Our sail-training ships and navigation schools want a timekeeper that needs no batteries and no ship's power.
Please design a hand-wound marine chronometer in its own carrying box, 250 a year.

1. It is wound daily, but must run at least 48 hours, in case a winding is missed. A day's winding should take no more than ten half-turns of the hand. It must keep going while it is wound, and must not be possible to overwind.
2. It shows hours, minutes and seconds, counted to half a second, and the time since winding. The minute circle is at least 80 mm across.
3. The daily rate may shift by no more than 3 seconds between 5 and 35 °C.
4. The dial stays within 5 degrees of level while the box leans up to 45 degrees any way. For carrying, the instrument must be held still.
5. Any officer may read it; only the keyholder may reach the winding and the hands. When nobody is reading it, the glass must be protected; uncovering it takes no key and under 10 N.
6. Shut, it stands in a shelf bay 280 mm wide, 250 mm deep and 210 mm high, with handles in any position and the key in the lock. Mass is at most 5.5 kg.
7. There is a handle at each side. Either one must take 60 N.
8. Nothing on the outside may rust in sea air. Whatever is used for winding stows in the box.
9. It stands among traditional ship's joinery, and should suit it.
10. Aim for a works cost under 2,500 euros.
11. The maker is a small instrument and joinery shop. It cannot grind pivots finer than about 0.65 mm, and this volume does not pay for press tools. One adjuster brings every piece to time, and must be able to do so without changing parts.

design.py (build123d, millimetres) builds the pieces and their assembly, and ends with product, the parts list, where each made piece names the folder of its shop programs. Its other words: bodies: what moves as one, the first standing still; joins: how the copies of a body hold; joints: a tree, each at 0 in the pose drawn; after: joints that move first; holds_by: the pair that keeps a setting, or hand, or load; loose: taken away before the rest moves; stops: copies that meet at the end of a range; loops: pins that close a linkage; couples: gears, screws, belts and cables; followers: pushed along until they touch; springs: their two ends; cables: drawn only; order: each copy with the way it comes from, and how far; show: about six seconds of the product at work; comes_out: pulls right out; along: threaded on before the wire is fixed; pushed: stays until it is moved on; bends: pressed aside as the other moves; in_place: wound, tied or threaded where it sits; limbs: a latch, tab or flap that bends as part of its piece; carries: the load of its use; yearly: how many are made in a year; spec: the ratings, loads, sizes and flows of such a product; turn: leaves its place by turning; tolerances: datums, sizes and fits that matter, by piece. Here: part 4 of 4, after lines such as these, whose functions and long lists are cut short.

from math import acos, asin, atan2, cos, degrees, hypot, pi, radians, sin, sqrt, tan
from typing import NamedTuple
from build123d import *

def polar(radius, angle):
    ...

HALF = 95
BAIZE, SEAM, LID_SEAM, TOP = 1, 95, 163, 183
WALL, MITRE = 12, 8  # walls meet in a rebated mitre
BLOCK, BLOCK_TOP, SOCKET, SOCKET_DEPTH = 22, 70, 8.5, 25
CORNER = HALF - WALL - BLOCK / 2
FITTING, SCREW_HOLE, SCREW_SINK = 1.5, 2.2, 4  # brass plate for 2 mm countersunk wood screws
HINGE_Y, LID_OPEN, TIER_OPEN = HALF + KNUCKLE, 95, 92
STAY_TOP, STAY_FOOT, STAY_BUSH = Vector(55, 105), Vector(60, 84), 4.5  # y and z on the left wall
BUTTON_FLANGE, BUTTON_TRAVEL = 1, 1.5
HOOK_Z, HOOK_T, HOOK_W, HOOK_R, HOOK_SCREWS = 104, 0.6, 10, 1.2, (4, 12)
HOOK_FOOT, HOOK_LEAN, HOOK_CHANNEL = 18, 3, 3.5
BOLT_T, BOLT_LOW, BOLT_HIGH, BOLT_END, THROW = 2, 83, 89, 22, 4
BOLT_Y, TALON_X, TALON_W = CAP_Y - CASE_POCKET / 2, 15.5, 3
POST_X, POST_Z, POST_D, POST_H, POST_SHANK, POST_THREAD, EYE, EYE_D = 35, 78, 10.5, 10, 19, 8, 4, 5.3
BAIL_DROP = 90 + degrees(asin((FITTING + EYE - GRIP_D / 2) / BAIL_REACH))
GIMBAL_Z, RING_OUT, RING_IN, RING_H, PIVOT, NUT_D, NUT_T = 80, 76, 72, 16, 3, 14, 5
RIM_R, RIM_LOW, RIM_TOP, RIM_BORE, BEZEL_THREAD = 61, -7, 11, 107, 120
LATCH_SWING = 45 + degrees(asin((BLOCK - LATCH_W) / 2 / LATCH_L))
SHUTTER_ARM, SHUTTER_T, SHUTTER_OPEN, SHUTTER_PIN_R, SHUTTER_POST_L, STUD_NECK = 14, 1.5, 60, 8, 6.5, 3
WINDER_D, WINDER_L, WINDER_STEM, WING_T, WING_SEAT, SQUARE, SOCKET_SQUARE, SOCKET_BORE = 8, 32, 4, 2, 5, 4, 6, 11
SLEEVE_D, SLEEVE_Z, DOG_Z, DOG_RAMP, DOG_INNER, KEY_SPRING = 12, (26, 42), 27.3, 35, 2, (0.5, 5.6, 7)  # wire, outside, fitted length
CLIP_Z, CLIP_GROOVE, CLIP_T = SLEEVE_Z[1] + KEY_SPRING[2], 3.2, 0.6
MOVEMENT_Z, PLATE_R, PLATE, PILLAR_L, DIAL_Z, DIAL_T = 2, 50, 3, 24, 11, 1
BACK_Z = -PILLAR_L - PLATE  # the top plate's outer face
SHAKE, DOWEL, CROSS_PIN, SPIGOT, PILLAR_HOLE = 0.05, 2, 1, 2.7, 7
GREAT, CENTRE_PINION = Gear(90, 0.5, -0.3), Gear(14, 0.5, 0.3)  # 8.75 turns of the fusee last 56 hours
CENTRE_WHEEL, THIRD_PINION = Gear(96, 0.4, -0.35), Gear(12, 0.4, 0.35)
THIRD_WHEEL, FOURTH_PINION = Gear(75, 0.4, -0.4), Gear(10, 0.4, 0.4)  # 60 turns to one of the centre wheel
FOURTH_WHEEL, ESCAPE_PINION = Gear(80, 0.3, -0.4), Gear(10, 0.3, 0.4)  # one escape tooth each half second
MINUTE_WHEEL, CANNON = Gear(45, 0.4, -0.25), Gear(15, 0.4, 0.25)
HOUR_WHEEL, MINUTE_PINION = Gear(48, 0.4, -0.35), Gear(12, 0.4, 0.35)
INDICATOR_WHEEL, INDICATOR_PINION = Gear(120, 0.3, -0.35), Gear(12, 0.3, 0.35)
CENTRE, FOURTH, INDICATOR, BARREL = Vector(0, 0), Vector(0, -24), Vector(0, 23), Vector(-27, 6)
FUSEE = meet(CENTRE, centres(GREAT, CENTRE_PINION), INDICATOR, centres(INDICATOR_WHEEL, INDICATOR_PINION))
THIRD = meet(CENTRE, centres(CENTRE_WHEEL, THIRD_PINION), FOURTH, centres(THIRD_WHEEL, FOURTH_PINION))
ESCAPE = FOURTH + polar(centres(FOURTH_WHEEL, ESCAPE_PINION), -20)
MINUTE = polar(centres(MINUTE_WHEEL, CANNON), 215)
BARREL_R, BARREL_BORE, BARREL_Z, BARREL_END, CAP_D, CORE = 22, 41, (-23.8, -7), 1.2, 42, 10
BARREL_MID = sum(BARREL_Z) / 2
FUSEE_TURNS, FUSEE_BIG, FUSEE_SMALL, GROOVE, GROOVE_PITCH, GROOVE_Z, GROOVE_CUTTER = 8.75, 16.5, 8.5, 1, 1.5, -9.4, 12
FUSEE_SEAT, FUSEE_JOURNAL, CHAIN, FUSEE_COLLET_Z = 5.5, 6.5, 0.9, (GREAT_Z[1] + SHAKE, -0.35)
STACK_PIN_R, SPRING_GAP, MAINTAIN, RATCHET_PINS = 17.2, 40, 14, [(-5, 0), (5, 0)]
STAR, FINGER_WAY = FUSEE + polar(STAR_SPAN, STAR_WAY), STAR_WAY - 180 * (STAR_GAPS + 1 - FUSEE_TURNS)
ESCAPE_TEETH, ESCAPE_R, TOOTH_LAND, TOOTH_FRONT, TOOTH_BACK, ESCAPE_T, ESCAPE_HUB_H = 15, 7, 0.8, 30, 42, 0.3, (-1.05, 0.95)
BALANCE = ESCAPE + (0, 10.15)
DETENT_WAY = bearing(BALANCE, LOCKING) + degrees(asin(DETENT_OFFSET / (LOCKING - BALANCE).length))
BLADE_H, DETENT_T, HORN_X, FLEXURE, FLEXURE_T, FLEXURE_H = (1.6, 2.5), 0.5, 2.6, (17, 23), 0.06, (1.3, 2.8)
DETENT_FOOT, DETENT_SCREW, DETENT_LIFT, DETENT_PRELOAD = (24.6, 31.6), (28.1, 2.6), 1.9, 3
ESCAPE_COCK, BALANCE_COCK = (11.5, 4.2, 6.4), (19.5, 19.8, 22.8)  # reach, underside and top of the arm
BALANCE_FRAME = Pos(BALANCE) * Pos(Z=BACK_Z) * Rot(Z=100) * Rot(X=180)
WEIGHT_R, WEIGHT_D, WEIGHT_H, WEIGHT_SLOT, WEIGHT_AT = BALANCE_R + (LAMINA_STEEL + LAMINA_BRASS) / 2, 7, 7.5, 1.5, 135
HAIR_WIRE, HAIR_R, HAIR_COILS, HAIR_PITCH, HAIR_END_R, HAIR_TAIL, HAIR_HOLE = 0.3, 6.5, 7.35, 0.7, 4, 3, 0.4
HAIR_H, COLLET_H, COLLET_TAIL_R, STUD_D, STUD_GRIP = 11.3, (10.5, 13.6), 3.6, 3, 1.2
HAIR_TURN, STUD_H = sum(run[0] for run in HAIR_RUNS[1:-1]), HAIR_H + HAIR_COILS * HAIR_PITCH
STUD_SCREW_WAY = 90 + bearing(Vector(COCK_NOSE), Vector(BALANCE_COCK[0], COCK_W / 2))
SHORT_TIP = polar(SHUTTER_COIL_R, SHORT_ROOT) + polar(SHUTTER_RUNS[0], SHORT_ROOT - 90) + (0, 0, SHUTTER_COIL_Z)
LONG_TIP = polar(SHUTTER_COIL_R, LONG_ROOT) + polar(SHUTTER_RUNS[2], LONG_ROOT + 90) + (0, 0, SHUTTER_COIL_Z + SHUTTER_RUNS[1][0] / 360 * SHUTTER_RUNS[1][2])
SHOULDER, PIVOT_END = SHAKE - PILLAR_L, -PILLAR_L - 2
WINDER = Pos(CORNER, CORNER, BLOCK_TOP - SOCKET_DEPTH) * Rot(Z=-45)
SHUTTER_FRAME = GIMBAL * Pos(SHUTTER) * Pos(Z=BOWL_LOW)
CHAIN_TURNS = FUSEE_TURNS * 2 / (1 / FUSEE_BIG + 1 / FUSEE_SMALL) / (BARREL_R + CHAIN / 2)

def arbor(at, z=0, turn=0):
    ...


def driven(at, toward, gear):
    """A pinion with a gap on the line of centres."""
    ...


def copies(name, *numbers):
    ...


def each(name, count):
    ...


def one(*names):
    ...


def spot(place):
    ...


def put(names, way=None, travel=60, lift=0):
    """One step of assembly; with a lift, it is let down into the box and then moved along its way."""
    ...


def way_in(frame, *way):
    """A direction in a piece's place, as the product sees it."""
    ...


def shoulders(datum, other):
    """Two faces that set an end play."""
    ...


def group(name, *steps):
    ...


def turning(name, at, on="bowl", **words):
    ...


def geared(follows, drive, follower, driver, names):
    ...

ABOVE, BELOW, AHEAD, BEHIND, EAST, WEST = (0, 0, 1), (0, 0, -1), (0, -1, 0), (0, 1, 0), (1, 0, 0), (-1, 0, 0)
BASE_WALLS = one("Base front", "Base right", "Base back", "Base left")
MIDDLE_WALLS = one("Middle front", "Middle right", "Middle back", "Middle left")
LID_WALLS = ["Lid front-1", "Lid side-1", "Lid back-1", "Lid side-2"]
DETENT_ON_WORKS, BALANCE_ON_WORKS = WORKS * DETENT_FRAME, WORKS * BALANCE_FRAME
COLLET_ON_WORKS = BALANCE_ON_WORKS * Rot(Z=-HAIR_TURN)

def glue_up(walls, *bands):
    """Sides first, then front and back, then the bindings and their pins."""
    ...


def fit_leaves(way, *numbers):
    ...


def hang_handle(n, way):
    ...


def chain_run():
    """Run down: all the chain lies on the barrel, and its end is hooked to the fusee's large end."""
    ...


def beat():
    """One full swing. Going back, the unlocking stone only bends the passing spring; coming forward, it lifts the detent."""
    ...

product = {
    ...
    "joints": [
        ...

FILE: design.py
        {"name": "bolt", "type": "slide", "on": "base", "moves": "bolt", "at": [0, BOLT_Y - HALF, BOLT_HIGH - 3], "axis": EAST, "range": [0, THROW],
         "holds_by": one("Lock spring", "Bolt")},
        *({"name": name, "type": "hinge", "on": "base", "moves": name, "at": [s * (HALF + FITTING + EYE), 0, POST_Z], "axis": [0, s, 0],
           "range": [0, BAIL_DROP], "holds_by": "posed"} for name, s in (("right handle", 1), ("left handle", -1))),
        {"name": "thumb nut", "type": "screw", "on": "base", "moves": "thumb nut", "at": [CORNER, -CORNER, GIMBAL_Z + 5], "axis": ABOVE, "pitch": 0.7,
         "range": [0, 16 * 360], "comes_out": True},

        {"name": "latch", "type": "hinge", "on": "base", "moves": "latch", "at": [CORNER, -CORNER, GIMBAL_Z], "axis": ABOVE, "range": [0, LATCH_SWING],
         "after": {"thumb nut": 180}, "holds_by": one("Thumb nut", "Latch")},
        {"name": "winding key", "type": "slide", "on": "base", "moves": "winding key", "at": [CORNER, CORNER, BLOCK_TOP], "axis": ABOVE,
         "range": [0, SOCKET_DEPTH + 5], "loose": True, "after": {"tier": TIER_OPEN}},
        {"name": "key head", "type": "turn-slide", "on": "winding key", "moves": "key head", "at": spot(WINDER * Pos(Z=WINDER_L)), "axis": ABOVE,
         "range": {"slide": [0, DOG_Z + DOWEL / 2 - SLEEVE_Z[0]], "turn": [-180, 0]}, "holds_by": one("Winding sleeve", "Winding pin")},

        {"name": "ring", "type": "hinge", "on": "base", "moves": "ring", "at": [0, 0, GIMBAL_Z], "axis": EAST, "range": [-65, 65],
         "after": {"tier": TIER_OPEN, "thumb nut": 180, "latch": LATCH_SWING}, "holds_by": "load"},
        {"name": "bowl", "type": "hinge", "on": "ring", "moves": "bowl", "at": [0, 0, GIMBAL_Z], "axis": BEHIND,
         "after": {"tier": TIER_OPEN, "thumb nut": 180, "latch": LATCH_SWING}, "holds_by": "load"},
        {"name": "bezel", "type": "screw", "on": "bowl", "moves": "bezel", "at": [0, 0, GIMBAL_Z + RIM_TOP], "axis": ABOVE, "pitch": 1,
         "range": [0, 6 * 360], "comes_out": True, "after": {"tier": TIER_OPEN}},
        {"name": "shutter", "type": "hinge", "on": "bowl", "moves": "shutter", "at": spot(SHUTTER_FRAME), "axis": ABOVE,
         "range": [0, SHUTTER_OPEN], "holds_by": "hand"},

        *(turning(name, at) for name, at in (("barrel", BARREL), ("great", FUSEE), ("centre", CENTRE), ("third", THIRD), ("fourth", FOURTH),
                                             ("escape", ESCAPE), ("minute", MINUTE), ("hour", CENTRE), ("indicator", INDICATOR))),
        turning("maintaining", FUSEE, "great", range=[0, MAINTAIN], flexes="Maintaining spring-1"),
        turning("fusee", FUSEE, range=[-360 * FUSEE_TURNS, 0], holds_by=one("Click ring", "Winding ratchet")),
        turning("star", STAR, holds_by=one("Stop finger", "Stop star")),
        turning("balance", BALANCE, range=[-220, 220]),  # it has no banking; the range is its widest swing
    ],
    "limbs": [
        {"name": "hook", "of": "Catch spring-1", "box": [[HOOK_FOOT, -HOOK_W, -1], [70, HOOK_W, 9]],
         "at": [0, WALL + HOOK_T / 2 - HALF, HOOK_Z + HOOK_FOOT], "axis": WEST, "range": [0, 3.5]},
        {"name": "detent", "of": "Detent-1", "box": [[0, -1, -1], [sum(FLEXURE) / 2, 6, 1]],
         "at": spot(DETENT_ON_WORKS * Pos(sum(FLEXURE) / 2, (DETENT_T - FLEXURE_T) / 2, 1)), "axis": ABOVE,
         "range": [0, DETENT_LIFT], "with": one("Passing spring", "Locking stone")},
    ],
    "stops": [
        {"joint": "tier", "at": TIER_OPEN, "between": one("Stay", "Stay bush")},
        {"joint": "lid", "at": LID_OPEN, "between": copies("Hinge leaf", 3, 7)},
        {"joint": "button", "at": 0, "between": one("Button", "Button plate")},
        {"joint": "button", "at": BUTTON_TRAVEL, "between": one("Button", "Middle front")},
        *({"joint": "bolt", "at": at, "between": one("Bolt", "Lock case")} for at in (0, THROW)),
        *({"joint": name, "at": 0, "between": [f"Bail-{n}", f"Handle plate-{n}"]} for n, name in ((1, "right handle"), (2, "left handle"))),
        {"joint": "latch", "at": 0, "between": one("Latch", "Gimbal ring")},
        *({"joint": "maintaining", "at": at, "between": one("Driving pin", "Great wheel")} for at in (0, MAINTAIN)),
        *({"joint": "fusee", "at": at, "between": one("Stop finger", "Stop star")} for at in (-360 * FUSEE_TURNS, 0)),
        *({"joint": "shutter", "at": at, "between": one("Shutter", "Shutter pin")} for at in (0, SHUTTER_OPEN)),
        {"joint": "detent", "at": 0, "between": ["detent", "Banking screw-1"]},
    ],
    "loops": [{"between": ["stay", "base"], "type": "slot", "at": [WALL + 1 - HALF, STAY_FOOT.X, STAY_FOOT.Y], "axis": EAST,
               "along": [0, *tuple((STAY_FOOT - STAY_TOP).normalized())[:2]]}],
    "couples": [
        geared("fourth", "escape", FOURTH_WHEEL, ESCAPE_PINION, ("Fourth wheel", "Escape pinion")),
        geared("third", "fourth", THIRD_WHEEL, FOURTH_PINION, ("Third wheel", "Fourth pinion")),
        geared("centre", "third", CENTRE_WHEEL, THIRD_PINION, ("Centre wheel", "Third pinion")),
        geared("great", "centre", GREAT, CENTRE_PINION, ("Great wheel", "Centre pinion")),
        geared("minute", "centre", MINUTE_WHEEL, CANNON, ("Minute wheel", "Cannon pinion")),
        geared("hour", "minute", HOUR_WHEEL, MINUTE_PINION, ("Hour wheel", "Minute pinion")),
        geared("indicator", "fusee", INDICATOR_WHEEL, INDICATOR_PINION, ("Indicator wheel", "Indicator pinion")),
        {"follows": "barrel", "drive": "fusee", "ratio": CHAIN_TURNS / FUSEE_TURNS, "cable": True},  # the cone's mean ratio
    ],
    "followers": [
        {"joint": "hook", "between": ["hook", "Button-1"], "toward": -1},
        {"joint": "bolt", "between": one("Bolt", "Key"), "pushed": True},
        {"joint": "star", "between": one("Stop star", "Stop finger"), "pushed": True},
        {"joint": "key head.slide", "between": one("Winding sleeve", "Winding pin"), "toward": -1},
        {"joint": "escape", "between": one("Escape wheel", "Locking stone", "Impulse stone"), "toward": 1, "runs_on": 360 / ESCAPE_TEETH},
    ],
    "bends": [one("Lock spring", "Bolt"), one("Click ring", "Winding ratchet"),
              one("Maintaining pawl", "Maintaining ratchet"), one("Passing spring", "Unlocking stone")],
    "springs": [
        {"copy": "Mainspring-1", "from": ["bowl", spot(arbor(BARREL + (CORE / 2, 0), BARREL_MID))],
         "to": ["barrel", spot(arbor(BARREL + (BARREL_BORE / 2, 0), BARREL_MID))]},
        {"copy": "Hairspring-1", "from": ["bowl", spot(BALANCE_ON_WORKS * Pos(HAIR_END_R, 0, STUD_H))],
         "to": ["balance", spot(COLLET_ON_WORKS * Pos(HAIR_END_R, 0, HAIR_H))]},
        {"copy": "Shutter spring-1", "from": ["bowl", spot(SHUTTER_FRAME * Pos(SHORT_TIP))], "to": ["shutter", spot(SHUTTER_FRAME * Pos(LONG_TIP))]},
        {"copy": "Key spring-1", "from": ["key head", spot(WINDER * Pos(Z=SLEEVE_Z[1]))], "to": ["winding key", spot(WINDER * Pos(Z=CLIP_Z))]},
    ],
    "cables": [{"d": CHAIN, "finish": "steel", "through": chain_run()}],
    "carries": [{"on": [f"Bail-{n}"], "newtons": 60, "way": ABOVE} for n in (1, 2)],
    "spec": {"size": [None, None, TOP], "grams": 4600},
    "tolerances": {
        "Pillar": shoulders((3, 0, 0), (3, 0, -PILLAR_L)),
        "Centre pinion": shoulders((2, 0, -SHAKE), (1.3, 0, SHOULDER)),
        **{name: shoulders((0.7, 0, -SHAKE), (0.7, 0, SHOULDER)) for name in ("Third pinion", "Fourth pinion")},
        "Escape pinion": shoulders((0.45, 0, -SHAKE), (0.45, 0, BACK_Z - ESCAPE_COCK[1] + SHAKE)),
        **{name: shoulders((2.6, 0, -SHAKE), (2.6, 0, SHOULDER)) for name in ("Barrel arbor", "Fusee arbor")},
        "together": [["Minute collet", "Cannon pinion"]],
    },
    "order": [
        group("rim", put("Balance arm-1"), put(each("Rim brass", 2), BELOW, 10)),
        *(group(name, put([f"{name.capitalize()} pinion-1"]), put([f"{name.capitalize()} wheel-1"], way, 35))
          for name, way in (("centre", ABOVE), ("third", BELOW), ("fourth", ABOVE), ("escape", BELOW), ("minute", BELOW))),
        group("indicator", put("Indicator arbor-1"), put("Indicator wheel-1", BELOW, 20)),
        group("barrel arbor", put("Barrel arbor-1"), put("Spring hook-2", EAST, 5)),
        group("barrel", put("Barrel-1"), put("Spring hook-1", WEST, 4, 20), put("@barrel arbor", ABOVE), {"put": one("Mainspring"), "in_place": "wound"},
              put("Barrel cap-1", ABOVE)),
        group("cone", put("Fusee-1"), put(each("Ratchet pin", 2), ABOVE, 10)),
        group("ratchet", put("Maintaining ratchet-1"), put("Driving pin-1, Stack pin-2", ABOVE, 10), put("Click ring-1", BELOW, 10)),
        group("great wheel", put("Great wheel-1"), put("Stack pin-1", BELOW, 10)),
        group("fusee", put("Fusee arbor-1"), put("Fusee collet-1", ABOVE, 15), put("Cross pin-3", polar(1, FINGER_WAY), 15),
              *(put([name], BELOW) for name in ("@great wheel", "Maintaining spring-1", "@ratchet", "Winding ratchet-1", "@cone")),
              put("Indicator pinion-1", ABOVE, 15)),
        group("top plate", put("Top plate-1"), put("Jewel-3, Jewel-4", ABOVE, 10),
              put(["Cap jewel-1", *each("Steady pin", 4), *each("Block pin", 2)], BELOW, 10), put("Stop star-1", BELOW, 10), put("Star stud-1", BELOW, 10)),
        group("detent", put("Detent-1"), put("Locking stone-1", ABOVE, 10), put("Passing spring-1", polar(1, DETENT_WAY + 90), 10),
              put("Detent block-1", polar(1, DETENT_WAY - 90), 20), put("Detent screw-1, Banking screw-1", polar(1, DETENT_WAY + 90), 15),
              put("Banking nut-1", polar(1, DETENT_WAY - 90), 10)),
        group("escape cock", put("Escape cock-1"), put("Escape jewel-2", ABOVE, 10)),
        group("balance cock", put("Balance cock-1"), put("Cap jewel-2", ABOVE, 25)),
        group("roller", put("Roller-1"), put("Impulse stone-1, Unlocking stone-1", BELOW, 10)),
        group("hairspring", put("Hairspring-1"), {"put": one("Hairspring collet"), "path": [way_in(COLLET_ON_WORKS, 0, -4.6, 0), [0, 0, 10]]},
              put("Hairspring screw-1", BELOW, 20), put("Hairspring stud-1", way_in(BALANCE_FRAME, 0, 1, 0), 15), put("Hairspring screw-2", BELOW, 20)),
        group("balance", put("Balance staff-1"), put("@roller", ABOVE, 10), put("@rim", BELOW, 20), put(each("Balance weight", 2), BELOW, 20),
              *(put([f"{name}-{n}"], way_in(BALANCE_FRAME, polar(1, angle + 180 * (n - 1))), 10)
                for name, angle in (("Timing stud", 0), ("Timing nut", 0), ("Weight screw", WEIGHT_AT)) for n in (1, 2)),
              put("@hairspring", BELOW, 20)),
        *(group(f"{name.lower()} hand", put(f"{name} collet-1"), put(f"{name} hand-1", ABOVE, 10)) for name in ("Hour", "Minute")),
        group("seconds hand", put("Seconds pipe-1"), put("Small hand-1", ABOVE, 10)),
        group("movement", put("Pillar plate-1"), put([*each("Jewel", 2), "Escape jewel-1", *each("Pillar", 3)], BELOW, 35),
              put(each("Pillar screw", 3), ABOVE, 15), put("Minute stud-1", ABOVE, 15), put("Mounting ring-1", ABOVE, 20),
              put(each("Plate screw", 3), BELOW, 40), *(put([f"@{name}"], BELOW) for name in ("centre", "fourth", "third", "barrel", "fusee")),
              *(put([name], BELOW) for name in one("Pawl post", "Maintaining pawl", "Pawl screw")),
              put("@top plate", BELOW), put(copies("Pillar screw", 4, 5, 6), BELOW, 20),
              *(put([name], BELOW) for name in one("Set-up ratchet", "Set-up click", "Click screw", "Stop finger")),
              put("Cross pin-1", WEST, 40), put("Cross pin-2", polar(1, FINGER_WAY), 40),
              *(put([name], BELOW) for name in ("@escape", "@escape cock", "Cock screw-1", "@balance", "@balance cock", "Cock screw-2")),
              put("Stud screw-1", way_in(BALANCE_FRAME, polar(1, STUD_SCREW_WAY)), 20),
              {"put": ["@detent"], "path": [[0, 0, -1.1], list(polar(50, DETENT_WAY))]}, put("Block screw-1", BELOW),
              *(put([name], ABOVE, 30) for name in ("@indicator", "Cannon pinion-1", "@minute", "Hour wheel-1", "Dial-1", "@seconds hand")),
              put([*each("Dial screw", 3), "Small hand-2"], ABOVE, 20), put("@hour hand", ABOVE, 20), put("@minute hand", ABOVE, 20),
              put("Minute pin-1", way_in(driven(CENTRE, MINUTE, CANNON), 1, 0, 0), 10)),
        group("bezel", put("Bezel-1"), put("Crystal-1", ABOVE, 10)),
        group("shutter", put("Shutter-1"), put("Shutter stud-1", BELOW, 10)),
        group("instrument", put("Bowl-1"), put("Bowl rim-1", ABOVE, 30), put("Poise weight-1", ABOVE, 80), put("Rim pin-1", ABOVE, 10),
              put([*each("Poise screw", 2), "Shutter pin-1"], BELOW, 20), put("@shutter", BELOW, 20), put("Shutter spring-1", BELOW, 20),
              put("Shutter post-1", BELOW, 20), put("Shutter screw-1", BELOW, 20), put("Shutter nut-1", ABOVE, 80),
              put("@movement", ABOVE, 80), put("@bezel", ABOVE, 30), put("Gimbal ring-1", ABOVE, 50), put(copies("Lock nut", 3, 4), ABOVE, 50),
              put("Bowl pivot-1", AHEAD, 30), put("Bowl pivot-2", BEHIND, 30)),
        group("pipe", put("Winding pipe-1"), put("Winding pin-1", way_in(WINDER, 1, 0, 0), 15)),
        group("winding key", put("Winding sleeve-1"), put("Winding wing-1", ABOVE, 15), put("Key spring-1", way_in(WINDER, 0, -1, 0), 15),
              put("@pipe", BELOW, 40), put("Key clip-1", way_in(WINDER, 0, -1, 0), 15)),
        *(group(f"handle plate {n}", put([f"Handle plate-{n}"]), put([f"Pivot bush-{n}"], way, 10)) for n, way in ((1, WEST), (2, EAST))),
        group("lock", put("Lock case-1"), put("Bolt-1", BEHIND, 10), put("Lock spring-1", BEHIND, 10), put("Lock cap-1", BEHIND, 10),
              put(each("Lock cap screw", 2), BEHIND, 10)),
        group("lid", put("Lid panel-1"), *glue_up(LID_WALLS, 3), put(each("Corner plate", 4), ABOVE, 10), put(each("Corner pin", 8), ABOVE, 10),
              put("Catch plate-1", BELOW, 20), put(each("Catch plate screw", 2), BELOW, 20), *fit_leaves(BELOW, 7, 8)),
        group("tier", put("Window frame-1"), *glue_up(MIDDLE_WALLS, 2), put("Button-1", AHEAD, 20), put("Button plate-1, Name plate-1", AHEAD, 20),
              put([*copies("Plate pin", 5, 6, 7, 8), *copies("Label screw", 3, 4)], AHEAD, 20),
              {"put": one("Catch spring"), "path": [[0, 0.2, 0], [0, 0, 70]]}, put(each("Catch spring screw", 2), BEHIND, 15, -40),
              put("Strike-1", BELOW, 20), put(each("Strike screw", 2), BELOW, 20), *fit_leaves(BELOW, 5, 6), *fit_leaves(ABOVE, 3, 4),
              *(put([name], EAST, 15, -30) for name in ("Stay-1", "Stay bush-2", "Stay screw-2"))),
        put("Floor-1"), *glue_up(BASE_WALLS, 0, 1), put("Baize-1", BELOW, 10), put(each("Corner block", 2), ABOVE, 100),
        put("Escutcheon-1, Number disc-1", AHEAD, 20), put([*each("Plate pin", 4), *each("Label screw", 2)], AHEAD, 20),
        put("@lock", BEHIND, 15, 50), put(each("Lock screw", 4), BEHIND, 15, 50), *fit_leaves(ABOVE, 1, 2),
        put("Hinge guard-1", BEHIND, 20), put(each("Guard screw", 2), AHEAD, 20, 50),
        put("@handle plate 1", EAST, 20), put("@handle plate 2", WEST, 20), put("Latch post-1", ABOVE),
        put(each("Lock nut", 2), ABOVE), put("@instrument", ABOVE, 100),
        put("Ring pivot-1", EAST, 40), put("Ring pivot-2", WEST, 40), *hang_handle(1, EAST), *hang_handle(2, WEST),
        {"put": one("Latch"), "turn": {"at": [CORNER, -CORNER, GIMBAL_Z], "axis": ABOVE, "angle": 50}, "from": ABOVE, "travel": 60},
        put("Thumb nut-1", ABOVE), put("@winding key", ABOVE, 80),
        put("@tier", ABOVE, 100), put(each("Hinge pin", 1), WEST, 40), put("Hinge pin-2", EAST, 40),
        *({"put": [name], "path": [[14, 0, 0], [0, 0, 35], [30, -30, 0], [0, 0, 80]]} for name in one("Stay bush", "Stay screw")),
        *(put([name], ABOVE, 30) for name in ("Window-1", *each("Glazing bead", 4))),
        put("@lid", ABOVE, 40), put("Hinge pin-3", WEST, 40), put("Hinge pin-4", WEST, 40), put("Key-1", AHEAD, 30),
    ],
    "show": [
        {"move": {"button": BUTTON_TRAVEL}, "seconds": 0.2}, {"move": {"lid": LID_OPEN}, "seconds": 0.6},
        {"move": {"lid": 0}, "seconds": 0.4}, {"move": {"button": 0}, "seconds": 0.1},
        {"move": {"key.turn": -360}, "seconds": 0.3}, {"move": {"key.turn": 0}, "seconds": 0.3}, {"move": {"tier": TIER_OPEN}, "seconds": 0.7},
        {"move": {"thumb nut": 180}, "seconds": 0.1}, {"move": {"latch": LATCH_SWING}, "seconds": 0.2},
        {"move": {"bowl": 180}, "seconds": 0.6}, {"move": {"shutter": SHUTTER_OPEN}, "seconds": 0.2}, {"move": {"fusee": -360}, "seconds": 0.6},
        {"move": {"fusee": MAINTAIN - 360, "maintaining": MAINTAIN, "shutter": 0}, "seconds": 0.2}, {"move": {"bowl": 0}, "seconds": 0.6},
        {"move": {"ring": 20, "bowl": -20}, "seconds": 0.3}, {"move": {"ring": 0, "bowl": 0}, "seconds": 0.3}, *beat(), *beat(),
    ],
}
